We equip die-casting cells for foundries, and our customers still spray their dies by hand or with worn-out machines. I want our own two-axis linear die sprayer, about 30 a year. It stands on the fixed platen, reaches out over the open die, goes down between the halves, sprays release agent on both, blows them dry on the way up and gets out of the way. When it's parked, nothing may hang over the die, because the crane needs that space. One die half must be sprayable without the other.

Dies are up to 650 mm wide, the tie bars leave 950 mm, and the halves open at least 450 mm. The middle of that gap lies 400 to 1,200 mm in front of the platen's face. Every nozzle must get 1,150 mm below the platen's top. Both axes run at 1.5 m/s and 3 m/s², with up to 100 kg of tool, spray head included, and come back to a position within 1 mm. We need 35 l/min of agent at 6 bar. If power fails nothing may drop, and a fitter must be able to lock it before working underneath.

The platen offers a pad 400 mm wide and 420 mm deep, starting at its front face, with four M24 threads on 276 x 300 mm, the front pair 40 mm behind the face. Seen from the die, the die's middle lies 560 mm to the right of the pad's. Parked, stay within 3.2 m above the pad, 3 m front to back and 1.45 m across. The platen takes 800 kg. Supplies are 400 V three-phase with 8 kVA, air at 5 to 8 bar on G 1 1/2, two agent lines at 4 to 7 bar on G 3/4, and rinse water at 4 bar on G 1/2. The control cabinet stands apart and is a separate job. Everything lives in spray mist.

---

**What the die asks of the machine**

The gap's middle can lie 1,200 mm out and the nozzles must sink 1,150 mm, so both strokes are long and the load hangs far in front of a small pad. I take 1,400 mm out (Y) and 1,568 mm down (Z).

The lance with its valves is estimated at 113 kg. With a 100 kg tool, Z lifts 213 kg. The beam with its rails, nose and Z drive is estimated at another 213 kg, so Y moves about 430 kg.

- Z, starting upward: 213 x (9.81 + 3) = 2,730 N
- Y, starting: 430 x 3 = 1,290 N
- Tilt on the pad with the beam out, taking 300 kg at the nose and 150 kg of beam and rails: (300 x 1.395 + 150 x 0.195) x 9.81 = 4,390 Nm. Over 300 mm that is about 7.3 kN in each rear M24 bolt.
- Roll to the right: (300 x 0.563 + 150 x 0.218) x 9.81 = 1,980 Nm. Over 276 mm it adds nearly 4 kN to the left rear bolt.

**Keeping the space over the die free**

| Choice | Option | Verdict |
|---|---|---|
| Y | Fixed beam with a travelling carriage | Lighter to move, but it always hangs over the die. Out. |
| Y | Beam that slides through a fixed saddle | Draws back behind the platen's face. Chosen. |
| Z | Telescopic lance | Lower, but needs a second guide and drive stage. The headroom doesn't call for it. |
| Z | Plain lance, 2,250 mm | Tops out at 2,852 mm parked. Chosen. |
| Drive | Ball screw | A 32 mm screw with 20 mm lead must turn at 4,500 rpm, and whips below 2,500 rpm over 1.9 m, even with both ends fixed. Out. |
| Drive | Toothed belt | If it breaks, the lance falls although the motor's brake holds. Out. |
| Drive | Rack and pinion | Stiff at any length. Chosen for both axes. |

**One drive for both axes**

A 16 Nm servo motor drives an 11:1 cycloidal reducer and a module 3 pinion with 35 teeth, 52.5 mm in pitch radius.

- Rated force: 16 x 11 x 0.9 / 0.0525 = 3,000 N. Peak torque of 32 Nm gives 6,000 N. Z's 2,730 N, before friction and the rotor's inertia, lies close to the rated force; the peak covers the start.
- Speed: 1.5 m/s turns the pinion at 273 rpm and the motor at 3,000 rpm, its rated speed. There is no reserve here.
- Reducer: it delivers 158 Nm rated and 317 Nm peak, against its ratings of 250 and 500 Nm.
- Brake: holding 213 kg takes 213 x 9.81 x 0.0525 / 11 = 10 Nm. The brake gives 32 Nm and closes without current.

The mesh has 0.15 mm of backlash as laid out. The reducer's bore leaves 1 mm of adjustment, and an M12 jack screw sets it. Felt pinions oil the racks.

**A load 1.66 m ahead of the guides**

The beam is an aluminium extrusion, 170 x 280 x 2,500 mm, with 12 mm walls and 18 mm on the rail side. After the 2 mm seat, 16 mm is left for the M8 rail threads. A steel tube of equal weight would have walls of about 5.5 mm, too thin for them. With I = 145 x 10⁶ mm⁴, 300 kg at the nose bends it about 0.6 mm, the span between the guides included. The closed section also takes the twist of a lance that hangs 345 mm to one side.

Two size 35 rails run in four blocks, 630 mm apart along the beam. Fully out, the front pair carries 2,943 x 2,290 / 630 + 1,472 x 1,090 / 630 = 13 kN downward. The load also hangs about 450 mm beside the rails, which pushes or pulls the blocks with up to (2,943 x 0.45 + 1,472 x 0.10) / 0.206 = 7 kN. The lower front block thus sees up to 20 kN at rest. Long blocks of this size are commonly rated at 40 kN or more. The life that this gives, with Z's starting load added, is to be worked out for the make chosen. The lower rail lies between two shoulders, and two 10 mm dowels under its front block take the load. If they take all of it, they see 13,200 / 157 = 84 N/mm² in shear.

**Stopping, and working underneath**

Elastomer buffers stand 15 mm beyond each end of the working strokes, two side by side on Y and one on Z. An M20 bolt in the carrier is screwed sideways into one of six plain holes in the lance, 300 mm apart. It spans 48 mm of air, so 213 kg bends it with about 2,090 x 57 / 474 = 250 N/mm², which suits a high-tensile bolt.

**Getting air and agent to the nozzles**

The head carries two nozzle plates back to back, each with 24 spray and 24 blow nozzles at 50 mm pitch, 750 mm wide. Eight more air nozzles in each plate's lower edge blow downward. Each row of each face has its own agent valve, and each face its own blow and spray air.

A 1.2 mm jet at 6 bar, less 1 bar for the check valve and 3 bar of spray air, runs at 20 m/s. The flow is 48 x 0.62 x 1.13 mm² x 20 m/s = 40 l/min.

The lance's own 34 mm duct carries the air down, so no large hose hangs in the die. One energy chain of 250 mm bend radius takes the air hose, two agent hoses and two leads from the deck to the lance's top. A small chain beside the beam serves the Z motor. While rinse water runs, a stop valve under each filter shuts off the agent.

**What 30 a year means for the pieces**

| Pieces | Material | Process |
|---|---|---|
| Pedestal | mild steel S235 | cut plate, welded, table then faced and drilled, painted |
| Saddle base | mild steel S235 | plasma-cut, faced, drilled |
| Side plate, carrier, nose plate, deck, tool plates, distributor | aluminium 6061-T6 | milled from plate or block |
| Beam, lance, nozzle plates | aluminium 6063-T6 | extruded, sawn, milled |
| Valve cover, media cover, hood | steel DC01 | laser-cut, bent, powder-coated |
| Trays | mild steel S235 | laser-cut, bent, powder-coated |
| Pinions | 16MnCr5 | turned, hobbed, hardened, ground |
| Nozzles and tips | aluminium 6061-T6 | turned, drilled |
| Air pipes | stainless steel 304 | sawn, one bent |

Extrusion suits the nozzle plates because nine channels run their full 800 mm. Drilling those would be slow and could wander. Sheet covers have simple bends, and plates are worked from as few sides as possible.

Motors, reducers, guides, racks, chains, valves, filters, lubrication pump, buffers and junction box are bought. Most ordinary screws are stainless because of the mist; most of the heavily loaded joints use high-tensile ones.

**Building it and changing the head**

The pedestal is welded, faced and bolted down. The saddle goes on, then the beam with its blocks, the Y drive, and the deck with media and electrics. The lance, head, carrier, Z drive and nose plate are built aside as one unit, hoisted by the lance's lug, set on two pins at the beam's nose and held by six M12 screws. The chains are closed last.

To change a head, the lance lowers it onto a trolley and four M12 screws are undone from above. Bullet-nosed pins and a key guide the next one in. Pinion, felt wheel and motor come out through the plate's outer face. Before the Z drive comes off, the lock bolt goes in.

**Check against the brief**

| Target | Verdict |
|---|---|
| Space over the die when parked | met: saddle and table stand 115 mm back on the pedestal, so the head parks 115 - 110 = 5 mm behind the platen's face; over the foot's middle it would stand out 110 mm |
| One half alone | met, separate circuits for each face |
| Die 650 mm wide | met, 750 mm between outer nozzles |
| Tie bars 950 mm, gap 450 mm | met, head 834 mm long and 381 mm thick over the tips, its middle 563 mm right of the pad's; at the narrowest gap only 34 mm is left on each side, and the spray pattern there is to be tested |
| Gap's middle 400 to 1,200 mm out | met, 320 to 1,205 mm |
| Nozzles 1,150 mm down | met, top row 1,258 mm |
| 1.5 m/s, 3 m/s², 100 kg | to be tested: the force suffices on estimated masses, but the motor runs at its rated speed |
| Return within 1 mm | to be tested |
| 35 l/min of agent | to be tested, 40 calculated with the full 6 bar at the nozzles; the losses in valves, hoses and tubes are still to be worked out |
| No drop, lockable | no drop is missed: if power fails, one brake alone holds the lance, and the clamp that must back it up is still to be worked out; lockable is met: the lock bolt fits at six heights, the parked one included; stopped between them, the lance must first be moved or propped |
| Pad and M24 threads | met, foot 350 x 380 mm on the pad's 400 x 420 mm, its holes on 276 x 300 mm with the front pair 40 mm behind the face |
| 3.2 x 3 x 1.45 m | met: 2.85 m high (2.88 m against the buffer), 2.67 m long, 1.30 m wide |
| 800 kg | to be weighed: estimated at 700 kg, or about 730 kg with a 100 kg head, and the changes below add to it |
| 8 kVA | to be tested: Z needs 2,730 x 1.5 / 0.9 = 4.6 kW at the motor's shaft, and the axes have to start in turn |
| Air, agent and water supplies | met, with the threads named; at 4 bar of agent or water the spray air must be set below 3 bar, or nothing flows |
| Dies blown dry | to be tested |
| Spray mist | to be tested: the motors are IP64 and the guide blocks have wipers |

Trade-offs I accept, save where a change is named, which must be made before release:

- Keeping the crane's space free costs reach. With the saddle 115 mm back on the pedestal, only 5 mm are left beyond the 1,200 mm asked for, and the lance must wait for Y longer.
- One brake alone holds the lance in running. A spring-closed clamp on the Z rail, of a kind that may also close in motion, must back it up; its size, for well over 2,090 N, and its room on the carrier are to be worked out.
- Only the controller keeps the lance from going down over the platen, and that isn't enough. The head clears the platen from 400 mm out, but by only 205 - 190 = 15 mm, so the lance must wait until Y is 515 mm out. A switch at Z's top and one for Y out must stop both drives, without the controller's help, whenever neither is made. Their places, a cam almost 900 mm long for Y and their leads are to be worked out. Y must then stop from full speed within the 320 - 190 = 130 mm between head and platen. At 3 m/s² it would need 375 mm, so it has to brake at 8.7 m/s². Whether it can, with the switches' delay, is to be worked out and tested; if not, Y's cam must start further out, for which the reach leaves 400 - 320 = 80 mm.
- The far ends have no limit switches; the absolute encoders do that job.
- The buffers serve for one crash, and this needs a test. On Y, one of 930 J would leave little over the estimated 870 J, so two stand side by side at each end; a thicker one won't fit under the beam, and one that crushes further lets the nose hit the gear cover. If their force grows evenly, the two push with about 30 kN each, and the stop block's 20 mm dowel presses on the beam's 12 mm wall with up to 60,000 / 240 = 250 N/mm². The test must show that the wall bears it; if it doesn't, each stop block needs a second dowel.
- Z's upper buffer has a thin reserve, an estimated 510 J against 560 J. Going down, the lance's weight would use that up, so Z has Y's 930 J size there, whose extra 32 mm come off the stroke. It takes 213 x 1.5² / 2 = 240 J from the lance's speed, 90 J from its weight and, as on Y, about 390 J from the motor: 720 J in all. The upper buffer's sum must be redone once the lance is weighed, and the 930 J size goes there too if the reserve is gone.
- The foot bar and saddle base are reamed together and can't be swapped singly.

The model doesn't have two of the things named above yet: the clamp on the Z rail, and the two switches with their cam and leads.

design.py (build123d, millimetres) builds the pieces and their assembly, and ends with product, the parts list, where each made piece names the folder of its shop programs. Its other words: bodies: what moves as one, the first standing still; joins: how the copies of a body hold; joints: a tree, each at 0 in the pose drawn; stops: copies that meet at the end of a range; loops: pins that close a linkage; couples: gears, screws, belts and cables; cables: drawn only; order: each copy with the way it comes from, and how far; show: about six seconds of the product at work; stands: false if it is held, hung or bolted down; mounted: what a wall, door or bench holds; edge: stands at a table's edge; yearly: how many are made in a year; spec: the ratings, loads, sizes and flows of such a product; drives: what moves each axis; tools: tool points with their payload; tolerances: datums, sizes and fits that matter, by piece. Part 1 of 5:

FILE: design.py
"""Two-axis linear die sprayer. A beam runs out of a fixed saddle (Y) and lowers a lance with the spray head (Z)."""

import functools
import math

from build123d import *


def grid(xs, ys):
    return [(x, y) for x in xs for y in ys]


def both(half, middle=0):
    return (middle - half, middle + half)


def row(first, step, count):
    return [first + step * k for k in range(count)]


def ring(diameter, count, start=0, middle=(0, 0)):
    turns = [math.radians(start + 360 * k / count) for k in range(count)]
    return [(middle[0] + diameter / 2 * math.cos(t), middle[1] + diameter / 2 * math.sin(t)) for t in turns]


def shifted(points, da, db):
    return [(a + da, b + db) for a, b in points]


# Screws: ISO 261 pitches, ISO 273 clearance holes, DIN 974 counterbores, ISO 4762 heads and keys
PITCH = {4: 0.7, 5: 0.8, 6: 1, 8: 1.25, 10: 1.5, 12: 1.75, 16: 2, 20: 2.5}
CLEAR = {4: 4.5, 5: 5.5, 6: 6.6, 8: 9, 10: 11, 12: 13.5}
SINK = {5: 10, 6: 11, 8: 15, 10: 18, 12: 20}
HEAD = {4: 7, 5: 8.5, 6: 10, 8: 13, 10: 16, 12: 18}
KEY = {4: 3, 5: 4, 6: 5, 8: 6, 10: 8, 12: 10}
NUT = {6: (10, 5.2), 12: (18, 10.8), 20: (30, 18)}  # ISO 4032: across flats, height
CLINCH = {5: (6.4, 8.7, 2), 6: (8.7, 11, 4)}  # self-clinching nuts: hole, body, height
DOWEL_PRESS, DOWEL_SLIP = -0.02, 0.03  # reamers for m6 dowels
DOWEL, SMALL_DOWEL = (10, 40), (8, 50)  # the second pin of each pair is a diamond pin, so that the holes' pitch may stray

# Axes
Y_STROKE, Z_STROKE, TOP_SPEED = 1400, 1568, 1500
RUN_OUT, Z_TOP = 15, -15  # free travel from each end of a working stroke to its buffer, and the upper end of Z's
Y_RANGE, Z_RANGE = (-RUN_OUT, Y_STROKE + RUN_OUT), (Z_TOP - RUN_OUT, Z_TOP + Z_STROKE + RUN_OUT)
MOTOR_TORQUE, MOTOR_PEAK, RATIO, EFFICIENCY = 16, 32, 11, 0.9

# Profile rail guide, size 35 to ISO 12090
RAIL_W, RAIL_H, RAIL_PITCH, RAIL_SINK = 34, 29, 80, 12
BLOCK_W, BLOCK_H, BLOCK_L, BLOCK_GAP = 70, 55, 138, 7.5
BLOCK_HOLES = grid(both(36), both(25))
SEAT_DEPTH, SEAT_ROOM, MASTER_ROOM = 2, 2, 0.1  # milled seats; the lower Y rail lies between two shoulders
BLOCK_PIN_D, BLOCK_PIN_DEPTH, BLOCK_PIN_SPAN = 10, 18, 60  # dowels that take the lower Y blocks' side load
BLOCK_ROOM = 0.4  # each Z block is set against the front shoulder of its seat, and has this room at the rear one
BLOCK_SEAT, BLOCK_SEAT_DEPTH, BLOCK_SEAT_RIM = (BLOCK_W + BLOCK_ROOM, 170), 5, 12
Y_RAIL_HOLES, Z_RAIL_HOLES = 31, 28

# Rack and pinion, DIN 867
MODULE, PINION_TEETH, FELT_TEETH, RACK_TEETH, BACKLASH = 3, 35, 18, 216, 0.15
TOOTH = math.pi * MODULE
PINION_R, FELT_R, RACK_L = MODULE * PINION_TEETH / 2, MODULE * FELT_TEETH / 2, TOOTH * RACK_TEETH
RACK_W, RACK_LINE, RACK_HOLE, RACK_SINK = 29, 26, 11, 9  # pitch line and holes from the back
RACK_HOLES = row(-RACK_L * 15 / 32, RACK_L / 16, 16)
RAIL_TO_RACK = 43  # from the rail's middle to the rack's back
RAIL_TO_PINION = RAIL_TO_RACK + RACK_LINE + PINION_R

# Drive, along its axis from the face of the plate that carries it
PLATE_T, DRIVE_BORE = 45, 121  # the bore leaves 1 mm to set the backlash
REDUCER_L, REDUCER_D, REDUCER_FLANGE, REDUCER_FLANGE_T, REDUCER_SPIGOT = 95, 146, 185, 20, 120
REDUCER_HOLES = ring(165, 6, 30)
RING_PINS, RING_R, RING_PIN_R, ECCENTRIC, DISC_T = RATIO + 1, 56, 5, 2.5, 14
DISC_LEVELS, OUTPUT_PINS = (-35.8, -21.2), ring(68, 6)
CLAMP_AT, CLAMP_SEAT, ACCESS_SEAT, TO_RACK = (25, -79), 10, 60, (Rot(0, 0, -90), Rot(0, 0, 180))
MOTOR_W, MOTOR_FLANGE, MOTOR_SPIGOT, MOTOR_SHAFT, MOTOR_FLANGE_T = 142, 155, 130, 32, 14  # IEC 60072 flange FF165
MOTOR_HOLES = ring(165, 4, 45)
MOTOR_SEAMS = (-30, -110, -195, -255)  # ends of the end shield, housing, brake housing and encoder cover
MOTOR_BORE, SOCKETS, PLUG_THREADS, SOCKET_L, PLUG_L = 120, (-130, -172), (23, 17), 14, 55  # power and encoder
REDUCER_NOSE, OUTPUT_BEARING, OUTPUT_BEARING_ZS = 66, (50, 80, 20), (9, 33)  # 32010 X, back to back
OUTPUT_D, OUTPUT_FACE, OUTPUT_PILOT, OUTPUT_THREAD = 80, 69, 40, 12
OUTPUT_DOWEL, *OUTPUT_HOLES = ring(63, 8)  # a dowel and seven M8 12.9, which grip with 700 Nm against the brake's 350
PINION_L, PINION_SINK, PINION_DOWEL_D, LEAD_IN = 27, 8, 8.1, 1
JACK_L = 80  # the screws that set the backlash

# Round the pinion: x along the rack toward the felt wheel, y away from the rack
FELT_AT = (15 * TOOTH, FELT_R - PINION_R)
HOLDER_BORE, HOLDER_D, HOLDER_FLANGE, HOLDER_T, HOLDER_HOLES = 62, 61.9, 88, 8, ring(76, 3)  # the felt wheel comes out through the plate
GEAR_COVER_OUTLINE, GEAR_COVER_RADII = [(-66, -66), (182, -66), (182, 14), (56, 66), (-66, 66)], {0: 5, 1: 5, 2: 20, 3: 30, 4: 60}
GEAR_COVER_H, GEAR_COVER_SINK, GEAR_COVER_HOLES, PINION_ROOM, FELT_ROOM = 51, 7, [(85, -22), (80, 25)], 124, 64
RACK_WAY_Y, RACK_WAY_Z, LID_EDGE, LID_T = -47.5, 24, -35.5, 2


def round_pinion(drive, along, points):
    """Those places on a plate whose rack runs along its first (0) or against its second (1) coordinate."""
    return shifted([(y, -x) if along else (x, y) for x, y in points], *drive)


# Pedestal
FOOT_W, FOOT_L, FOOT_T, FOOT_HOLE = 350, 380, 25, 25
FOOT_HOLES = grid(both(138), both(150))  # for M24 bolts in the platen
LEG_T, LEG_LEAN, LEG_IN, LEG_H = 10, 10, 90, 420
SET_BACK = 115  # the foot stands this far forward under the saddle, so that the parked head stays behind the platen's face
LEG_OUTLINE = [(-175 - SET_BACK, 0), (185 - SET_BACK, 0), (140 - SET_BACK, 150), (440, LEG_H), (-135, LEG_H)]  # y and height above the foot
FRONT_WEB, LOWER_WEB, UPPER_WEB = ((-157 - SET_BACK, 0), (-117, 416)), ((176 - SET_BACK, 3), (132 - SET_BACK, 150)), ((134 - SET_BACK, 153), (416, 411))
LEAN_SIN, LEAN_COS = math.sin(math.radians(LEG_LEAN)), math.cos(math.radians(LEG_LEAN))
TABLE_X, TABLE_Y, TABLE_T = (-45, 325), (-135, 450), 20
TABLE_TOOLING, KEY_WAY_D = grid((90, 290), (-60, 160, 380)), 14  # and the holes for a key to the side plate's screws
GUSSET_H, GUSSET_TIP, GUSSET_YS = 50, 220, (-122, 280)
TABLE_Z = FOOT_T + LEG_H

# Saddle
BASE_X, BASE_Y, BASE_T, BASE_SINK = (-35, 325), (-135, 440), 25, 13
BASE_Z = TABLE_Z + TABLE_T
BASE_HOLES = grid([5], (-90, 60, 200, 390)) + grid([250], (-90, 60, 390))
BASE_DOWELS, BASE_TOOLING = grid([175], (-40, 340)), grid((100, 290), (-60, 95, 335))
SIDE_X, SIDE_Y, SIDE_H = 35, (-135, 865), 345
SIDE_Z, SIDE_MID = BASE_Z + BASE_T, SIDE_X + PLATE_T / 2
SIDE_FOOT_YS, SIDE_TOP_YS = row(-105, 80, 7), (-115, -55, 5, 65, 330, 500, 670, 850)
SIDE_STRETCH = 20  # plain hole under each foot thread, so that the screw has length to stretch
SIDE_FEET = grid([SIDE_MID], SIDE_FOOT_YS)
BAR_SCREWS = grid(row(-65, 80, 7), [22])  # through the side plate's foot: y, and height above the base
BAR_SIZE, BAR_Y, BAR_FEET, BAR_DOWELS = (60, 40), (-108, 435), grid([38], SIDE_FOOT_YS[1:-1]), grid([38], (-92, 375))  # from the side plate's inner face
Y_BLOCK_YS, Y_DRIVE_Y, BLOCK_SINK = (150, 780), -35, 10
RIB_Y, RIB_T, RIB_FOOT, RIB_TOP = 270, 30, 70, 45
RIB_FOOT_XS, RIB_ZS = (-52, -20), (170, 290)  # from the side plate and the base
RIB_WAY, RIB_WAY_D, RIB_OIL_WAY, RIB_OIL_WAY_D = (-31, 50), 36, (-24, 220), 24
SHOULDER_OUTLINE, SHOULDER_T, SHOULDER_XS = [(0, 0), (85, 0), (45, 45), (0, 45)], 25, (15, 40)
DECK_X, DECK_Y, DECK_T, EAR_X, EAR_Y = (-25, 305), (-150, 1485), 15, -95, (335, 495)
DECK_NOTCH = (278, -98)  # room for the nose plate when a buffer is crushed
DECK_Z = SIDE_Z + SIDE_H
DECK_TOP = DECK_Z + DECK_T
JACK_AT, JACK_PLATE_Y, JACK_PLATE_T = (SIDE_X - REDUCER_FLANGE_T / 2, Y_DRIVE_Y), (-150, 50), 12
JACK_HOLES = grid([-5], (-115, 25))

# Beam
BEAM_W, BEAM_H, BEAM_L, BEAM_WALL, RAIL_WALL, RAIL_HALF = 170, 280, 2500, 12, 18, 103  # walls
BEAM_X = SIDE_X + PLATE_T + BLOCK_H - SEAT_DEPTH + BEAM_W / 2
BEAM_Y, BEAM_Z = -160, 680
BEAM_PORTS, PORT_BOSS, PORT_DEPTH = grid((-65, 0, 65), both(120)), 14, 30
Y_RAIL_START = 10
Y_DRIVE_Z = BEAM_Z - RAIL_HALF + RAIL_TO_PINION
Y_RACK_MID = Y_DRIVE_Y - 13 * TOOTH + RACK_L / 2 - BEAM_Y
BEAM_DOWELS = grid([-72], both(100))
END_T, END_OUTLINE = 15, [(-114, 142), (-114, -142), (-75, -142), (-50, -185), (20, -185), (45, -142), (87, -142), (87, 142)]
NOSE_T, NOSE_SWEEP, NOSE_SINK, NOSE_STEP, NOSE_STEP_X, NOSE_HOLE = 30, 120, 11, 2, 175, (126, 136)
NOSE_OUTLINE = [(-91, -140), (90, -140), (102, -98), (140, -180), (282, -180), (282, 380), (127, 380), (127, 140), (-91, 140)]

# End stops and home switches
BUFFER_D, BUFFER_L, BUFFER_THREAD, BUFFER_STUD, BUFFER_RISE = 40, 48, 12, 18, 25
LONG_BUFFER_L = 80  # for the beam, and for the lance on its way down
POST_AT, POST_SIZE, POST_HOLES = (214, 220), (112, 40, 45), grid((-44, 0, 44), [0])
POST_BUFFERS = grid(both(25), [BUFFER_RISE])  # two side by side at each end
STOP_SIZE, STOP_HOLES, STOP_SINK, STOP_DOWEL = (90, 100, 35), grid(both(30), both(36)), 8, (20, 45)  # the dowel takes the blow
STOP_REACH = POST_SIZE[1] / 2 + LONG_BUFFER_L + RUN_OUT + STOP_SIZE[1] / 2
STOP_PLACES = grid([POST_AT[0] - BEAM_X], (POST_AT[1] - STOP_REACH - BEAM_Y, POST_AT[1] + STOP_REACH + Y_STROKE - BEAM_Y))
CAM_SIZE, CAM_HOLES, CAM_SINK, CAM_GAP = (90, 50, 10), grid([78], both(14)), 6.5, 2
LEAD_D, LEAD_BEND, LEAD_SOCKET = 6, 18, (12, 8)  # sensor and valve leads with M12 plugs
SWITCH_L, Y_SWITCH, Y_CAM_X = 65, (1780, 823), 102
ARM_X, ARM_Y, ARM_SIZE, ARM_WALL, ARM_HOLES = 45, (1380, 1830), 50, 5, grid([14], (25, 80))

# Z carrier, from the beam's nose: y back from the nose plate, z from the beam's middle
CARRIER_X = 415
Z_RAIL_Y, Z_BLOCK_ZS, Z_DRIVE_Z = 47, (-80, 295), 260
Z_DRIVE = (Z_RAIL_Y + RAIL_TO_PINION, Z_DRIVE_Z)
CARRIER_SCREWS, CARRIER_DOWELS = grid([12], (-152, -5, 97, 200, 350)), grid([33], (-5, 200))
Z_BUFFER_TOP, Z_SWITCH = (PLATE_T / 2, 95), (135, -55)
LOCK_AT, LOCK_BOLT, LOCK_GAP = (78, 170), (20, 130), 5  # screwed in by 25 mm, the bolt enters a hole of the lance and carries it

# Lance, from the middle of its foot
LANCE_W, LANCE_D, LANCE_L, LANCE_WALL, LANCE_CORNER = 100, 160, 2250, 10, 24  # walls
LANCE_X = CARRIER_X + PLATE_T + BLOCK_H - SEAT_DEPTH + LANCE_W / 2
LANCE_Y, LANCE_Z = -110, 440
CARRIER_BACK, CARRIER_ROUND, CARRIER_ZS = 272, 90, (LANCE_Z - Z_RANGE[0] + BUFFER_L - BEAM_Z, LANCE_Z + LANCE_L - Z_RANGE[1] - LONG_BUFFER_L - BEAM_Z)
CARRIER_OUTLINE = [(0, CARRIER_ZS[0]), (170, CARRIER_ZS[0]), (CARRIER_BACK, 100), (CARRIER_BACK, CARRIER_ZS[1]), (0, CARRIER_ZS[1])]
LANCE_DOWELS, LOCK_HOLES = grid([-40], both(45)), grid([BEAM_Y + LOCK_AT[0] - LANCE_Y], row(BEAM_Z + LOCK_AT[1] - LANCE_Z, 300, 6))
LANCE_PORTS, AIR_DUCT, AIR_DUCT_THREAD, AIR_DUCT_WALL = grid(both(37), both(67)), (20, 38), 36, 7
LANCE_RAIL_Y, Z_RAIL_START = BEAM_Y + Z_RAIL_Y - LANCE_Y, 2
Z_RACK_MID = BEAM_Z + Z_DRIVE_Z - 32 * TOOTH + RACK_L / 2 - LANCE_Z
Z_CAM_AT = (-88, BEAM_Z + Z_SWITCH[1] - LANCE_Z)
HATCH_Z, HATCH_SIZE, HATCH_HOLES, HATCH_WAY = 50, (60, 56, 1.5), grid(both(21), both(18)), 36
LUG_W, LUG_T, LUG_EYE, LUG_FOOT, LUG_TOP = 76, 10, 44, -65, 124  # from the lance's top
LUG_HOLES, LUG_SLING_HOLES = grid(both(19), (-47, -15)), grid(both(21), [66])
GUARD_OUTLINE, GUARD_T, GUARD_HOLES = [(0, 0), (117, 0), (117, 365), (8, 485), (0, 485)], 3, grid([10], row(30, 145, 4))
GUARD_Z, GUARD_POST, GUARD_POST_HOLES = 85, (20, 40, 480), grid([32], (100, 390))
HUB_AT, HUB_SIZE, HUB_HOLES, HUB_SOCKETS = (-45, 955), (38, 60, 250), grid([0], both(115)), row(-85, 34, 6)
GAUGE_Z, SENSOR_THREAD, SENSOR_SOCKET, LANCE_GLAND = 785, 14, (16, 75), (-25, 720)
AIR_VALVE_Z, AIR_VALVE_HOLES, AIR_VALVE_INLET, AIR_PORT_D = 155, grid([-8], both(45)), 30, 20
AIR_COILS, AIR_COIL_TOP = grid((32, 78), (22, 58)), 130
TUBE_WAY, TUBE_WAY_D = (-25, 2030), 48

# Top arm and valve box, from the middle of the lance's top
TOP_X, TOP_Y, TOP_H, TOP_PLATE_T, HOOD_T = (-473, 50), (-80, 95), 100, 25, 2  # the plate is the lance's lower end stop
TOP_STEP, TOP_STEP_X = 3, 25  # lowers two screw heads, so that the agent hose's nut turns
HOOD_SCREWS = grid((-220, -110, 0), [10])
COAT_ROOM = 0.5  # between a powder-coated cover and its plate, on the sides without screws
BRACKET_T, BRACKET_H, BRACKET_WINDOW, BRACKET_SCREWS = 25, 114, (190, 60), grid((-70, -20, 30, 80), [10])
VALVE_BOX_Y, VALVE_BOX_Z, VALVE_BOX_D, VALVE_PLATE_T, COVER_T = (-65, 125), (-285, 100), 127, 10, 1.5
VALVE_PLATE_HOLES, VALVE_COVER_ZS = grid((-45, -2), (-265, -25)), (-230, 40)
AGENT_YS, AGENT_VALVE_HOLES = (-40, -8), grid((-52, 4), (-140, 10))
AGENT_INLETS, NIPPLE_L, HOSE_NUT_L = [(-8, 77), (-42, 46)], 24, 20
DRIVER_AT, BUS_YS, BUS_RISE, DRIVER_HOLES, DRIVER_SOCKETS = (70, -90), (70, 82), 40, grid([0], both(70)), both(30)

# Tool adapter and spray head, down from the lance's foot
ADAPTER_SIZE, ADAPTER_SINK, KEY_SIZE, KEY_HOLES = (390, 170, 80), 55, (320, 15, 30), grid(both(140), [0])
KEY_PLAY, KEY_CHAMFER, KEY_LEAD_IN, TOOL_LEAD_IN = 1, 1.2, 3, 1.5  # the head finds its seat from 4 mm aside
Z_BUFFER_FOOT = (CARRIER_X + PLATE_T / 2 - LANCE_X, 10)
TOOL_SIZE, TOOL_SCREWS, TOOL_DOWELS, TOOL_SINK = (420, 200, 30), grid(both(180), both(50)), grid(both(110), [-45]), 13
SPARE_PORTS, SPARE_FRONT = grid(both(28), [-40]), [(180, -42), (-155, -20)]
DISTRIBUTOR_SIZE, DISTRIBUTOR_SCREWS = (350, 220, 165), grid(both(100), both(85))
WINDOW_X, WINDOW_SIZE = -102, (116, 140, 15)  # lightens the distributor
SEAL_PLATE_T, SEAL_ROOM = 5, 24  # holds O-rings 12 x 6
AGENT_XS, AIR_X, AIR_YS, SPRAY_AIR_XS, SPRAY_AIR_Y = (-22, 0, 22), 150, (-50, 10), (80, 125), 52  # passages
PIPE_D, PIPE_WALL, PIPE_BEND, PIPE_OUT, PIPE_TOP, PIPE_FOOT, PIPE_GRIP = 18, 1.5, 27, 262, 55, -35, 15
PIPE_L, PIPE_ELBOW_L, PIPE_NUT = 100, 40, 32
FACE_SIZE, NOZZLE_PITCH, CAP_T, CAP_GASKET_T = (800, 40, 170), 50, 10, 1
FACE_Y = DISTRIBUTOR_SIZE[1] / 2 + SEAL_PLATE_T + FACE_SIZE[1]
FACE_Z = -ADAPTER_SIZE[2] - TOOL_SIZE[2] - FACE_SIZE[2] / 2
NOZZLE_ROWS, NOZZLE_COLUMNS = row(NOZZLE_PITCH, -NOZZLE_PITCH, 3), row(-7.5 * NOZZLE_PITCH, NOZZLE_PITCH, 16)
SPRAY_COLUMNS = ((0, 3, 5, 6), (1, 3, 4, 7), (0, 2, 4, 6))  # of each row, counted in from both ends
SPRAY_PLACES = [(NOZZLE_COLUMNS[k], z) for z, columns in zip(NOZZLE_ROWS, SPRAY_COLUMNS) for c in columns for k in (c, 15 - c)]
BLOW_PLACES = [p for p in grid(NOZZLE_COLUMNS, NOZZLE_ROWS) if p not in SPRAY_PLACES]
# The three channels of a row: y back from the face, z from the row
SPRAY_CHANNEL, BLOW_CHANNEL, AGENT_CHANNEL_D, AGENT_CHANNEL_Y = ((12, 36), (12, 18)), ((17, 36), (-18, -7)), 8, 31
EDGE_PLACES, FACE_SCREWS = grid(row(-350, 100, 8), [22]), grid((-100, 0, 100), both(25))
CAP_HOLES = grid([20], (-76, -25, 25, 76))
SPRAY_FEED_ZS, BLOW_FEED_ZS = ([z + sum(channel[1]) / 2 for z in NOZZLE_ROWS] for channel in (SPRAY_CHANNEL, BLOW_CHANNEL))
# Both faces take the same plate, so one of its two sets of air feeds stays shut against the distributor.
AGENT_FEEDS, AIR_FEEDS = list(zip(AGENT_XS, NOZZLE_ROWS)), grid(both(AIR_X), BLOW_FEED_ZS) + grid((SPRAY_AIR_XS[0], -SPRAY_AIR_XS[1]), SPRAY_FEED_ZS)
SPRAY_THREAD, BLOW_THREAD, NOZZLE_LEAD, NOZZLE_THREAD_L, RELIEF_DEPTH, RELIEF_W = 30, 20, 1.5, 10, 1.2, 3
SPRAY_POCKET, BLOW_POCKET, AGENT_WAY_D, AIR_FEED_D = 14, 19.5, 4, 10.5
SPRAY_D, SPRAY_H, SPRAY_NOSE_D, SPRAY_NOSE_H = 42, 18, 26, 28
STEM_D, STEM_END, STEM_SEAT_D, STEM_SEAT, STEM_BORE = 15, SPRAY_POCKET - 0.1, 13, 1.4, 3  # an O-ring 9 x 2 seals on the pocket's floor
CHECK_D, CHECK_PRESS, CHECK_L, CHECK_ROOM, CHAMBER_FLOOR, JET_D, JET_L = 8, 0.04, 11, 11.5, 17, 1.2, 4
AIR_HOLE_D, AIR_HOLE_R, AIR_HOLE_LEAN, AIR_HOLES = 3, 4.8, 10, 3
TIP_D, TIP_H, TIP_CONE_D, TIP_POINT_D = 17, 5, 10, 2
TIP_THREAD, TIP_THREAD_L, TIP_BORE, TIP_BORE_TOP = 14, 7, 8, 3
TIP_ORIFICE, TIP_ORIFICE_R, TIP_ORIFICES, TIP_LEAN, TIP_WALL = 1, 3, 6, 30, 3  # six holes on a cone of 60 degrees
BLOW_D, BLOW_H, BLOW_NOSE_D, BLOW_NOSE_H, BLOW_BORE, BLOW_BORE_TOP, BLOW_ORIFICE = 32, 10, 18, 18, 9, 8, 2

# Energy chains: pitch, height, inner and outer width, links, bend radius, length of an end link
MAIN_CHAIN = dict(pitch=91, high=84, inner=200, outer=234, links=37, radius=250, end=105, sink=7)
BEAM_CHAIN = dict(pitch=67, high=64, inner=44, outer=72, links=19, radius=100, end=80, sink=0)
LINK_PLAY, LEAST_SWING = 2, 31  # degrees
MAIN_CHAIN_X, MAIN_CHAIN_Y, MAIN_CHAIN_RISE = 187, 595, 72
BEAM_CHAIN_X, BEAM_CHAIN_YS = 360, (200, 900)
TRAY_X, TRAY_Y, TRAY_H, TRAY_T, TRAY_HOLES = (275, 410), (100, 1150), 35, 3, grid([300], (130, 270, 410))
TRAY_CLIPS, CLIP_T = grid([300], (480, 800)), 1.5
SHELF_Y, SHELF_SIZE, SHELF_WALL, SHELF_HOLES = (230, 880), (100, 50), 6, grid((50, 325, 600), [30])
SHELF_TOP = SIDE_Z + TRAY_T + 2 * BEAM_CHAIN["radius"]

# Media and electrics on the saddle
MANIFOLD_AT, MANIFOLD_SIZE, MANIFOLD_HOLES = (80, 235), (220, 80, 80), grid((25, 115), both(31))
AIR_BORE, STRAINER_D, STRAINER_L, BASKET_L, AIR_HOSE_X = 38, 40, 180, 115, 225
INLET_D, INLET_L, INLET_THREAD, INLET_LEAD, INLET_DEPTH, INLET_SINK = 80, 45, 47.8, 2.309, 28, 25  # G 1 1/2 to ISO 228
INLET_CIRCLE, INLET_SCREWS, INLET_NOTCH_W, INLET_FLATS, INLET_FLATS_L = 70, (4, 45), 12, 70, 18
INLET_HOLES = ring(INLET_CIRCLE, *INLET_SCREWS)
RINSE_AT, RINSE_RISE, RINSE_D, RINSE_WALL, RINSE_ENDS, RINSE_HOLES = (268, 245), 20, 15, 1, (150, 520), grid([0], both(22))  # 15 mm tube to DIN 2353
STAY_X, STAY_W, STAY_T, PIPE_CLAMP_X, PIPE_CLAMP_H, PIPE_CLAMP_HOLES = (-32, 230), 60, 15, 212, 36, grid([0], both(13))  # from the rinse valve
AIR_HOSE, AGENT_HOSE, RINSE_TUBE, FERRULE_WALL = (38, 44), (19, 26), 10, 1.5  # bore and outside
FILTER_PLACES, ELBOW_RISE, ELBOW_NECK = grid([-58], (368, 445)), 42, 23
G34, G34_LEAD, HOSE_TAIL_L = 26.44, 1.814, 45  # G 3/4 to ISO 228
FILTER_L, FILTER_NECK_D, FILTER_HOLES, STOP_VALVE_W, STOP_VALVE_TURN = 222, 40, grid(both(22), both(22)), 44, -35
MEDIA_X, MEDIA_Y, MEDIA_TRAY_Y, MEDIA_LIP = -105, (420, 820), (445, 820), 28
MEDIA_TOP_HOLES, MEDIA_LIP_YS, MEDIA_TRAY_HOLES = grid([-12], (540, 790)), (465, 632, 800), grid([SIDE_MID], (490, 635, 780))
PUMP_AT, PUMP_HOLES, SPLITTER_HOLES = (600, 690), grid(both(50), [70]), grid([0], both(38))
Y_SPLITTER_AT, Z_SPLITTER_AT = (222, 690), (105, 20)
BOX_Y, BOX_Z, BOX_SIZE, BOX_D, BOX_WALL, DOOR_D = 1045, 806, 400, 120, 1.5, 18
BOX_HOLES, BOX_LOCKS = grid(both(140), (-36, DECK_Z + DECK_T / 2 - BOX_Z)), grid([-160], both(150))
BOX_MOUTH, BOX_LIP, BOX_LIP_W, GASKET, HINGE_ZS, HINGE_D, KNUCKLE_L = 360, 12.5, 6, (12, 6), both(130), 10, 15
GLAND_YS = row(-140, 35, 9)
BOX_GLANDS = grid(GLAND_YS, [-110]) + grid([GLAND_YS[3], *GLAND_YS[6:]], [106]) + grid(both(17.5, GLAND_YS[3]), [-150]) + [(20, 75)]
BOX_RAIL_Z, BOX_RAIL_L, BOX_RAIL_HOLES, BOX_SOCKETS, SOCKET_THREADS = 0, 350, grid(both(167), [0]), grid([-70], (-140, -40)), (40, 32)
POWER_STRIP, SIGNAL_STRIP, MASTER_Y, MASTER_SIZE = (-122, 66), (-35, 90), sum(GLAND_YS[5:]) / 4, (75, 140, 90)  # middles and lengths on the rail
MASTER_PORTS, MASTER_FEEDS, MASTER_PLUG_H = grid([-30], [y - MASTER_Y for y in GLAND_YS[5:]]), grid([-58], (-35, 0)), 12
EARTH_AT, DOOR_EARTH_AT, DECK_EARTH_AT = (-115, 130), (140, 150), (25, 965)
EARTH_FOOT, EARTH_STUD, EARTH_WASHER_T, EARTH_LUG_T, EARTH_LUG_L, EARTH_WIRE = 3, 12, 0.7, 1, 24, 6  # 10 mm2
BOX_ANGLE_L, BOX_ANGLE, BOX_ANGLE_WALL, BOX_ANGLE_HOLES = 340, 80, 8, grid([35], (-140, 0, 140))

WAYS = {"+x": (1, 0, 0), "-x": (-1, 0, 0), "+y": (0, 1, 0), "-y": (0, -1, 0), "+z": (0, 0, 1), "-z": (0, 0, -1)}
UP, DOWN = (Align.CENTER, Align.CENTER, Align.MIN), (Align.CENTER, Align.CENTER, Align.MAX)


# ---------------------------------------------------------------- features


def seats(way, level, points):
    """Places on the face that lies at level and looks along way; the z of each points out of that face."""
    k = "xyz".index(way[1])
    return [Plane((*p[:k], level, *p[k:]), z_dir=WAYS[way]).location for p in points]


def block(xs, ys, zs, mode=Mode.ADD):
    with Locations((sum(xs) / 2, sum(ys) / 2, sum(zs) / 2)):
        Box(*(abs(b - a) for a, b in (xs, ys, zs)), mode=mode)


def boss(places, d, height):
    with Locations(*places):
        Cylinder(d / 2, height, align=UP)


def bore(places, d, depth):
    with Locations(*places):
        Cylinder(d / 2, depth, align=DOWN, mode=Mode.SUBTRACT)


def drilled(places, d, depth):
    """A hole that ends in the drill's point."""
    bore(places, d, depth)
    with Locations(*(place * Pos(0, 0, -depth) for place in places)):
        Cone(0, d / 2, d / 2 / math.tan(math.radians(59)), align=DOWN, mode=Mode.SUBTRACT)


def tapped(places, m, depth, pitch=None):
    """A blind thread, drilled three pitches deeper."""
    pitch = pitch or PITCH[m]
    bore(places, m, depth)
    drilled(places, core(m, pitch), depth + 3 * pitch)


def core(m, pitch):
    return round(m - pitch + (0.01 if m < 10 else -0.01), 1)


def counterbored(places, m, through, sink):
    bore(places, CLEAR[m], through)
    bore(places, SINK[m], sink)


def led_in(places, d, size=LEAD_IN):
    with Locations(*places):
        Cone(d / 2, d / 2 + size, size, align=DOWN, mode=Mode.SUBTRACT)


def dowelled(places, dowel, fit):
    """Reamed holes for one half of each pin."""
    drilled(places, dowel[0] + fit, dowel[1] / 2 + 1.5)


def slanted(r, z, lean, count):
    """Places on a circle at height z, whose axes lean outward."""
    return [Rot(0, 0, 360 * k / count) * Pos(r, 0, z) * Rot(0, lean, 0) for k in range(count)]


def outline(plane, corners, radii=None):
    """A sketch through corners; radii maps a corner's number to its radius."""
    with BuildSketch(plane) as sketch:
        area = sum(a[0] * b[1] - a[1] * b[0] for a, b in zip(corners, corners[1:] + corners[:1]))
        Polygon(*(corners if area > 0 else corners[::-1]), align=None)
        for k, radius in (radii or {}).items():
            fillet(sketch.vertices().sort_by_distance((*corners[k], 0))[0], radius)
    return sketch.sketch


def turned(profile):
    """Revolves a profile of (diameter, z) about z; a third number rounds that corner."""
    revolve(outline(Plane.XZ, [(corner[0] / 2, corner[1]) for corner in profile], {k: corner[2] for k, corner in enumerate(profile) if len(corner) > 2}), Axis.Z)


def hexagon(across, z0, z1):
    with BuildSketch(Plane.XY.offset(z0)) as sketch:
        RegularPolygon(across / 2, 6, major_radius=False)
    extrude(sketch.sketch, z1 - z0)


def folded(xs, ys, t, flanges):
    """A sheet on z = 0, xs by ys outside, with flanges (side, height, span or None) bent up at an inner radius of t."""
    sides = [side for side, _, _ in flanges]
    flat = [(a + 2 * t * ("-" + k in sides), b - 2 * t * ("+" + k in sides)) for k, (a, b) in (("x", xs), ("y", ys))]
    block(*flat, (0, t))
    for side, height, span in flanges:
        k, out = "xy".index(side[1]), Vector(WAYS[side])
        span = span or flat[1 - k]
        root = [sum(span) / 2, sum(span) / 2, 2 * t]
        root[k] = flat[k][side[0] == "+"]
        with BuildSketch(Plane(tuple(root), out, out.cross(Vector(0, 0, 1)))) as bend:
            Circle(2 * t)
            Circle(t, mode=Mode.SUBTRACT)
            Rectangle(2 * t, 2 * t, align=(Align.MIN, Align.MAX), mode=Mode.INTERSECT)
            with Locations((t, 0)):
                Rectangle(t, height - 2 * t, align=(Align.MIN, Align.MIN))
        extrude(bend.sketch, (span[1] - span[0]) / 2, both=True)


def gear(teeth, backlash, z):
    """Involute teeth at 20 degrees, the first one on +x."""
    r = MODULE * teeth / 2
    base, root, tip = r * math.cos(math.radians(20)), r - 1.25 * MODULE, r + MODULE
    involute = lambda radius: math.tan(a := math.acos(min(base / radius, 1))) - a
    half = lambda radius: (TOOTH / 2 - backlash) / (2 * r) + involute(r) - involute(radius)
    at = lambda radius, angle: (radius * math.cos(angle), radius * math.sin(angle))
    radii = [base + (tip - base) * f for f in (0, 0.1, 0.3, 0.6, 1)]
    with BuildSketch(Plane.XY.offset(z)) as sketch:
        with BuildLine():
            for k in range(teeth):
                t, step = 2 * math.pi * k / teeth, 2 * math.pi / teeth
                for side in (-1, 1):
                    Line(at(root, t + side * half(base)), at(base, t + side * half(base)))
                    Spline(*(at(radius, t + side * half(radius)) for radius in radii))
                ThreePointArc(at(tip, t - half(tip)), at(tip, t), at(tip, t + half(tip)))
                ThreePointArc(at(root, t + half(base)), at(root, t + step / 2), at(root, t + step - half(base)))
        make_face()
    return sketch.sketch


def rail_holes(start, count):
    return row(start + RAIL_PITCH / 2, RAIL_PITCH, count)


def block_holes(middles, along):
    """The screws of guide blocks whose travel is the first (0) or second (1) coordinate."""
    return [(a + h[along], b + h[1 - along]) for a, b in middles for h in BLOCK_HOLES]


def access_seats():
    """Where a key reaches the clamping screw of a reducer, whichever way that is mounted."""
    return [turn * seat for turn in TO_RACK for seat in seats("+y", ACCESS_SEAT, [CLAMP_AT])]


def end_link_holes(chain):
    return grid(both((chain["inner"] + chain["outer"]) / 4), (20 - chain["end"], 40 - chain["end"]))


def end_link_inserts():
    return grid(both((MAIN_CHAIN["inner"] + MAIN_CHAIN["outer"]) / 4), both(20))


# ---------------------------------------------------------------- pedestal


def make_foot():
    with BuildPart() as foot:
        Box(FOOT_W, FOOT_L, FOOT_T, align=UP)
        bore(seats("+z", FOOT_T, FOOT_HOLES), FOOT_HOLE, FOOT_T)
    return foot.part


def make_leg():
    stretch = (LEG_H - LEG_T * LEAN_SIN) / LEAN_COS / LEG_H
    with BuildPart() as leg:
        extrude(outline(Plane.XY, [(y, h * stretch) for y, h in LEG_OUTLINE], {2: 20}), LEG_T)
    return leg.part


def web(foot, head):
    """A plate between the leaning legs, from foot to head (y, height)."""
    length = math.dist(foot, head)
    lift = max(0, LEG_T * (head[0] - foot[0]) / length)
    low, high = (LEG_IN - (h + lift) * LEAN_SIN / LEAN_COS for _, h in (foot, head))
    with BuildPart() as plate:
        extrude(outline(Plane.XY, [(-low, 0), (low, 0), (high, length), (-high, length)]), LEG_T)
    return plate.part


def make_front_web():
    return web(*FRONT_WEB)


def make_lower_web():
    return web(*LOWER_WEB)


def make_upper_web():
    return web(*UPPER_WEB)


def make_gusset():
    leg_face = lambda below: LEG_IN + LEG_T / LEAN_COS - (LEG_H - below) * LEAN_SIN / LEAN_COS
    with BuildPart() as gusset:
        extrude(outline(Plane.XY, [(leg_face(0), 0), (leg_face(GUSSET_H), -GUSSET_H), (GUSSET_TIP, -5), (GUSSET_TIP, 0)]), LEG_T)
    return gusset.part


def make_table():
    with BuildPart() as table:
        block(TABLE_X, TABLE_Y, (0, TABLE_T))
        bore(seats("+z", TABLE_T, BASE_HOLES), 12, TABLE_T)
        bore(seats("+z", TABLE_T, BASE_DOWELS), DOWEL[0] + DOWEL_PRESS, TABLE_T)
        bore(seats("+z", TABLE_T, TABLE_TOOLING), CLEAR[6], TABLE_T)
        bore(seats("+z", TABLE_T, SIDE_FEET), KEY_WAY_D, TABLE_T)
    return table.part


# ---------------------------------------------------------------- saddle

RIB_FEET = grid([SIDE_X + x for x in RIB_FOOT_XS], [RIB_Y + RIB_T / 2])
SHOULDER_FEET = grid([SIDE_X + PLATE_T + x for x in SHOULDER_XS], [SIDE_Y[0] + SHOULDER_T / 2])
DECK_SCREWS = grid([SIDE_MID], SIDE_TOP_YS) + [(SIDE_X - RIB_TOP / 2, RIB_Y + RIB_T / 2)]
FILTER_SCREWS = [p for place in FILTER_PLACES for p in shifted(FILTER_HOLES, *place)]
Y_BLOCKS = grid(Y_BLOCK_YS, both(RAIL_HALF, BEAM_Z))
Z_BLOCKS = grid([Z_RAIL_Y], Z_BLOCK_ZS)
# With the beam run out, the front block is pushed down and the rear one lifted.
BLOCK_PINS = [(y, BEAM_Z - RAIL_HALF + side * (BLOCK_W + BLOCK_PIN_D) / 2) for side, middle in zip((-1, 1), Y_BLOCK_YS) for y in both(BLOCK_PIN_SPAN / 2, middle)]


def make_saddle_base():
    with BuildPart() as base:
        block(BASE_X, BASE_Y, (0, BASE_T))
        bore(seats("+z", BASE_T, BASE_HOLES), CLEAR[12], BASE_T)
        bore(seats("+z", BASE_T, BASE_DOWELS), DOWEL[0] + DOWEL_SLIP, BASE_T)
        counterbored(seats("-z", 0, SIDE_FEET), 12, BASE_T, BASE_SINK)
        counterbored(seats("-z", 0, RIB_FEET + SHOULDER_FEET), 10, BASE_T, BASE_SINK)
        bore(seats("+z", BASE_T, shifted(POST_HOLES, *POST_AT) + shifted(BAR_FEET, SIDE_X + PLATE_T, 0)), 12, BASE_T)
        bore(seats("+z", BASE_T, shifted(BAR_DOWELS, SIDE_X + PLATE_T, 0)), DOWEL[0] + DOWEL_PRESS, BASE_T)
        tapped(seats("+z", BASE_T, TRAY_HOLES), 6, 13)
        bore(seats("+z", BASE_T, BASE_TOOLING), CLEAR[6], BASE_T)
    return base.part


def drive_seat(drive, blocks, along):
    """What both guide plates have: seats for reducer and felt holder, the blocks' screws and oil ways, and the gear cover's threads."""
    bore(seats("-x", 0, [drive]), DRIVE_BORE, PLATE_T)
    led_in(seats("-x", 0, [drive]), DRIVE_BORE)
    tapped(seats("-x", 0, shifted(REDUCER_HOLES, *drive)), 10, 24)
    counterbored(seats("-x", 0, block_holes(blocks, along)), 8, PLATE_T, BLOCK_SINK)
    bore(seats("-x", 0, blocks), core(6, PITCH[6]), PLATE_T)
    bore(seats("-x", 0, blocks), 6, 10)
    bore(seats("-x", 0, round_pinion(drive, along, [FELT_AT])), HOLDER_BORE, PLATE_T)
    tapped(seats("-x", 0, round_pinion(drive, along, shifted(HOLDER_HOLES, *FELT_AT))), 5, 12)
    tapped(seats("+x", PLATE_T, round_pinion(drive, along, GEAR_COVER_HOLES)), 6, 15)


def make_side_plate():
    local = lambda points: shifted(points, 0, -SIDE_Z)
    with BuildPart() as side:
        block((0, PLATE_T), SIDE_Y, (0, SIDE_H))
        drive_seat((Y_DRIVE_Y, Y_DRIVE_Z - SIDE_Z), local(Y_BLOCKS), 0)
        drilled(seats("+x", PLATE_T, local(BLOCK_PINS)), BLOCK_PIN_D + DOWEL_PRESS, BLOCK_PIN_DEPTH + 2)
        counterbored(seats("+x", PLATE_T, grid([RIB_Y + RIB_T / 2], RIB_ZS)), 10, PLATE_T, 15)
        tapped(seats("-x", 0, local(shifted(PUMP_HOLES, *PUMP_AT) + shifted(SPLITTER_HOLES, *Y_SPLITTER_AT))), 6, 14)
        tapped(seats("-z", 0, shifted(SIDE_FEET, -SIDE_X, 0)), 12, SIDE_STRETCH + 26)
        drilled(seats("-z", 0, shifted(SIDE_FEET, -SIDE_X, 0)), CLEAR[12], SIDE_STRETCH)
        bore(seats("-x", 0, BAR_SCREWS), CLEAR[12], PLATE_T)
        tapped(seats("-z", 0, shifted(MEDIA_TRAY_HOLES, -SIDE_X, 0)), 6, 16)
        tapped(seats("+z", SIDE_H, grid([PLATE_T / 2], SIDE_TOP_YS)), 8, 18)
    return side.part


def make_foot_bar():
    """Dowelled to the base, it lines the side plate up and widens its foot to 105 mm against the lance's roll."""
    wide, high = BAR_SIZE
    with BuildPart() as bar:
        block((0, wide), BAR_Y, (0, high))
        tapped(seats("-x", 0, BAR_SCREWS), 12, 28)
        counterbored(seats("+z", high, BAR_FEET), 12, high, BASE_SINK)
        bore(seats("+z", high, BAR_DOWELS), DOWEL[0] + DOWEL_SLIP, high)
    return bar.part


def make_rib():
    with BuildPart() as rib:
        extrude(outline(Plane.XZ, [(-RIB_FOOT, 0), (0, 0), (0, SIDE_H), (-RIB_TOP, SIDE_H)]), -RIB_T)
        bore(seats("-y", 0, [RIB_WAY]), RIB_WAY_D, RIB_T)
        bore(seats("-y", 0, [RIB_OIL_WAY]), RIB_OIL_WAY_D, RIB_T)
        tapped(seats("-z", 0, grid(RIB_FOOT_XS, [RIB_T / 2])), 10, 20)
        tapped(seats("+x", 0, grid([RIB_T / 2], RIB_ZS)), 10, 23)
        tapped(seats("+z", SIDE_H, [(-RIB_TOP / 2, RIB_T / 2)]), 8, 18)
    return rib.part


def make_shoulder():
    with BuildPart() as shoulder:
        extrude(outline(Plane.XZ, SHOULDER_OUTLINE), -SHOULDER_T)
        tapped(seats("-z", 0, grid(SHOULDER_XS, [SHOULDER_T / 2])), 10, 20)
    return shoulder.part


def make_deck():
    (x0, x1), (y0, y1) = DECK_X, DECK_Y
    corners = [(x0, y0), (DECK_NOTCH[0], y0), DECK_NOTCH, (x1, DECK_NOTCH[1]), (x1, y1), (x0, y1), (x0, EAR_Y[1]), (EAR_X, EAR_Y[1]), (EAR_X, EAR_Y[0]), (x0, EAR_Y[0])]
    top = lambda points: seats("+z", DECK_T, points)
    with BuildPart() as deck:
        extrude(outline(Plane.XY, corners, {1: 5, 2: 10, 3: 5, 4: 10, 6: 10, 7: 5, 8: 5, 9: 10}), DECK_T)
        bore(top(DECK_SCREWS + JACK_HOLES + shifted(BOX_ANGLE_HOLES, x0, BOX_Y)), CLEAR[8], DECK_T)
        bore(top([JACK_AT]), CLEAR[12], DECK_T)
        bore(top(FILTER_PLACES), FILTER_NECK_D + 2, DECK_T)
        bore(top(shifted(ARM_HOLES, ARM_X, ARM_Y[0]) + FILTER_SCREWS), CLEAR[6], DECK_T)
        bore(top(shifted(end_link_holes(MAIN_CHAIN), MAIN_CHAIN_X, MAIN_CHAIN_Y) + MEDIA_TOP_HOLES + shifted(MANIFOLD_HOLES, *MANIFOLD_AT) + [DECK_EARTH_AT]), 6, DECK_T)
        tapped(seats("-x", x0, grid(both(BOX_HOLES[-1][0], BOX_Y), [DECK_T / 2])), 6, 14)
    return deck.part


def make_jack_plate():
    with BuildPart() as plate:
        block((DECK_X[0] - 5, SIDE_X), JACK_PLATE_Y, (0, JACK_PLATE_T))
        bore(seats("+z", JACK_PLATE_T, JACK_HOLES), 8, JACK_PLATE_T)
        bore(seats("+z", JACK_PLATE_T, [JACK_AT]), 12, JACK_PLATE_T)
    return plate.part


def make_buffer_post():
    with BuildPart() as post:
        Box(*POST_SIZE, align=UP)
        counterbored(seats("+z", POST_SIZE[2], POST_HOLES), 12, POST_SIZE[2], BASE_SINK)
        bore(seats("+y", POST_SIZE[1] / 2, POST_BUFFERS), BUFFER_THREAD, POST_SIZE[1])
    return post.part


def angle_bar(wide, high, wall, ys):
    """A stock angle along y, its corner on the axis, its legs toward +x and along z by high."""
    block((0, wide), ys, (0, math.copysign(wall, high)))
    block((0, wall), ys, (0, high))


def make_switch_arm():
    with BuildPart() as arm:
        angle_bar(ARM_SIZE, -ARM_SIZE, ARM_WALL, (0, ARM_Y[1] - ARM_Y[0]))
        bore(seats("+z", 0, ARM_HOLES), CLEAR[6], ARM_WALL)
        bore(seats("-x", 0, shifted([Y_SWITCH], -ARM_Y[0], -DECK_Z)), 12, ARM_WALL)
    return arm.part


def make_box_angle():
    with BuildPart() as angle:
        angle_bar(BOX_ANGLE, -BOX_ANGLE, BOX_ANGLE_WALL, both(BOX_ANGLE_L / 2))
        bore(seats("+z", 0, BOX_ANGLE_HOLES), 8, BOX_ANGLE_WALL)
        bore(seats("-x", 0, shifted(BOX_HOLES[::2], 0, BOX_Z - DECK_Z)), 6, BOX_ANGLE_WALL)
    return angle.part


CHAIN_TRAY_FOLD = both((TRAY_X[1] - TRAY_X[0]) / 2), (0, TRAY_Y[1] - TRAY_Y[0]), TRAY_T, [("-x", TRAY_H, None), ("+x", TRAY_H, None)]
TRAY_END_HOLES = shifted(end_link_holes(BEAM_CHAIN), BEAM_CHAIN_X, BEAM_CHAIN_YS[0])
MEDIA_TRAY_FOLD = (MEDIA_X + COVER_T, SIDE_X + PLATE_T), (0, MEDIA_TRAY_Y[1] - MEDIA_TRAY_Y[0]), TRAY_T, [("-x", MEDIA_LIP, None)]
MEDIA_L, MEDIA_H = MEDIA_Y[1] - MEDIA_Y[0], DECK_TOP + COVER_T - SIDE_Z + TRAY_T
MEDIA_COVER_FOLD = (0, MEDIA_L), (0, MEDIA_H), COVER_T, [("+y", -MEDIA_X, (EAR_Y[1] + 5 - MEDIA_Y[0], MEDIA_L))]


def make_chain_tray():
    with BuildPart() as tray:
        folded(*CHAIN_TRAY_FOLD)
        bore(seats("+z", TRAY_T, shifted(TRAY_HOLES, -sum(TRAY_X) / 2, -TRAY_Y[0])), CLEAR[6], TRAY_T)
        bore(seats("+z", TRAY_T, shifted(TRAY_END_HOLES + TRAY_CLIPS, -sum(TRAY_X) / 2, -TRAY_Y[0])), CLINCH[6][0], TRAY_T)
    return tray.part


def make_media_tray():
    with BuildPart() as tray:
        folded(*MEDIA_TRAY_FOLD)
        bore(seats("+z", TRAY_T, shifted(MEDIA_TRAY_HOLES, 0, -MEDIA_TRAY_Y[0])), CLEAR[6], TRAY_T)
        bore(seats("-x", MEDIA_X + COVER_T, grid([y - MEDIA_TRAY_Y[0] for y in MEDIA_LIP_YS], [MEDIA_LIP - 10])), CLINCH[5][0], TRAY_T)
    return tray.part


def make_media_cover():
    """x runs back along the saddle, y up, z inward."""
    with BuildPart() as cover:
        folded(*MEDIA_COVER_FOLD)
        bore(seats("+y", MEDIA_H, [(y - MEDIA_Y[0], x - MEDIA_X) for x, y in MEDIA_TOP_HOLES]), CLEAR[6], COVER_T)
        bore(seats("-z", 0, grid([y - MEDIA_Y[0] for y in MEDIA_LIP_YS], [MEDIA_LIP - 10])), CLEAR[5], COVER_T)
    return cover.part


def make_air_manifold():
    length, wide, high = MANIFOLD_SIZE
    inlet, outlet = seats("-x", 0, [(0, high / 2)]), seats("+y", wide / 2, [(AIR_HOSE_X - MANIFOLD_AT[0], high / 2)])
    with BuildPart() as manifold:
        block((0, length), both(wide / 2), (0, high))
        bore(inlet, STRAINER_D, STRAINER_L)
        bore(inlet, 50, 2.3)  # O-ring 44 x 3 round the strainer's rim
        tapped(seats("-x", 0, shifted(INLET_HOLES, 0, high / 2)), 5, 13)
        bore(outlet, AIR_DUCT_THREAD, 19)
        bore(outlet, core(AIR_DUCT_THREAD, 2), wide / 2)
        bore(seats("+x", length, [(0, high / 2)]), core(SENSOR_THREAD, 1.5), length - STRAINER_L)
        bore(seats("+x", length, [(0, high / 2)]), SENSOR_THREAD, 14)
        counterbored(seats("+z", high, MANIFOLD_HOLES), 6, high, 22)
        tapped(seats("+z", high, shifted(RINSE_HOLES, RINSE_AT[0] - MANIFOLD_AT[0], RINSE_AT[1] - MANIFOLD_AT[1])), 5, 13)
    return manifold.part


INLET_RELIEF, INLET_RELIEF_D = (INLET_L - INLET_DEPTH, INLET_L - INLET_DEPTH + 6), 48.5
INLET_OUTSIDE = [(INLET_D - 2, 0), (INLET_D, 1), (INLET_D, INLET_L - 3), (INLET_D - 6, INLET_L)]


def inlet_notches():
    """A seat for each screw's head, open to the rim at its full width."""
    with BuildSketch(Plane.XY.offset(INLET_L)) as notches:
        with PolarLocations((INLET_CIRCLE + INLET_NOTCH_W) / 2, *INLET_SCREWS):
            SlotCenterToCenter(INLET_NOTCH_W, INLET_NOTCH_W)
    return notches.sketch


def make_air_inlet():
    """Takes a parallel stud to ISO 1179, which seals on its face; a spanner on the flats holds it meanwhile."""
    floor, top = INLET_RELIEF
    with BuildPart() as inlet:
        turned([(AIR_BORE, 0), *INLET_OUTSIDE, (INLET_THREAD, INLET_L), (INLET_THREAD, top), (INLET_RELIEF_D, top), (INLET_RELIEF_D, floor), (AIR_BORE, floor)])
        bore(seats("+z", INLET_L, INLET_HOLES), CLEAR[5], INLET_L)
        extrude(inlet_notches(), -INLET_SINK, mode=Mode.SUBTRACT)
        for side in (-1, 1):
            block((side * INLET_FLATS / 2, side * INLET_D), both(INLET_D), (INLET_L - INLET_FLATS_L, INLET_L), Mode.SUBTRACT)
    return inlet.part

def make_pipe_stay():
    with BuildPart() as stay:
        block(STAY_X, both(STAY_W / 2), (-STAY_T, 0))
        bore(seats("+z", 0, RINSE_HOLES), CLEAR[5], STAY_T)
        bore(seats("+z", 0, shifted(PIPE_CLAMP_HOLES, PIPE_CLAMP_X, 0)), 6, STAY_T)
    return stay.part


def tube(d, wall, length):
    with BuildPart() as pipe:
        Cylinder(d / 2, length, align=UP)
        Cylinder(d / 2 - wall, length, align=UP, mode=Mode.SUBTRACT)
    return pipe.part


def make_rinse_outlet_pipe():
    return tube(RINSE_D, RINSE_WALL, RINSE_AT[0] - RINSE_ENDS[0])


def make_rinse_inlet_pipe():
    return tube(RINSE_D, RINSE_WALL, RINSE_ENDS[1] - RINSE_AT[0])


# ---------------------------------------------------------------- beam

Y_RAIL_SCREWS = grid(rail_holes(Y_RAIL_START, Y_RAIL_HOLES), both(RAIL_HALF))
Y_RACK_BACK = RAIL_TO_RACK - RAIL_HALF
Y_RACK_SCREWS = grid([Y_RACK_MID + s for s in RACK_HOLES], [Y_RACK_BACK + RACK_HOLE])
Y_CAM_SCREWS = shifted(CAM_HOLES, Y_CAM_X - BEAM_X, Y_SWITCH[0] - BEAM_Y)
STOP_SCREWS = [p for place in STOP_PLACES for p in shifted(STOP_HOLES, *place)]
SHELF_SCREWS = shifted(SHELF_HOLES, SHELF_Y[0] - BEAM_Y, SHELF_TOP - SHELF_WALL - BEAM_Z)
BEAM_SEATS = [both((RAIL_W + MASTER_ROOM) / 2, -RAIL_HALF), both((RAIL_W + SEAT_ROOM) / 2, RAIL_HALF), (Y_RACK_BACK, Y_RACK_BACK + RACK_W + SEAT_ROOM)]
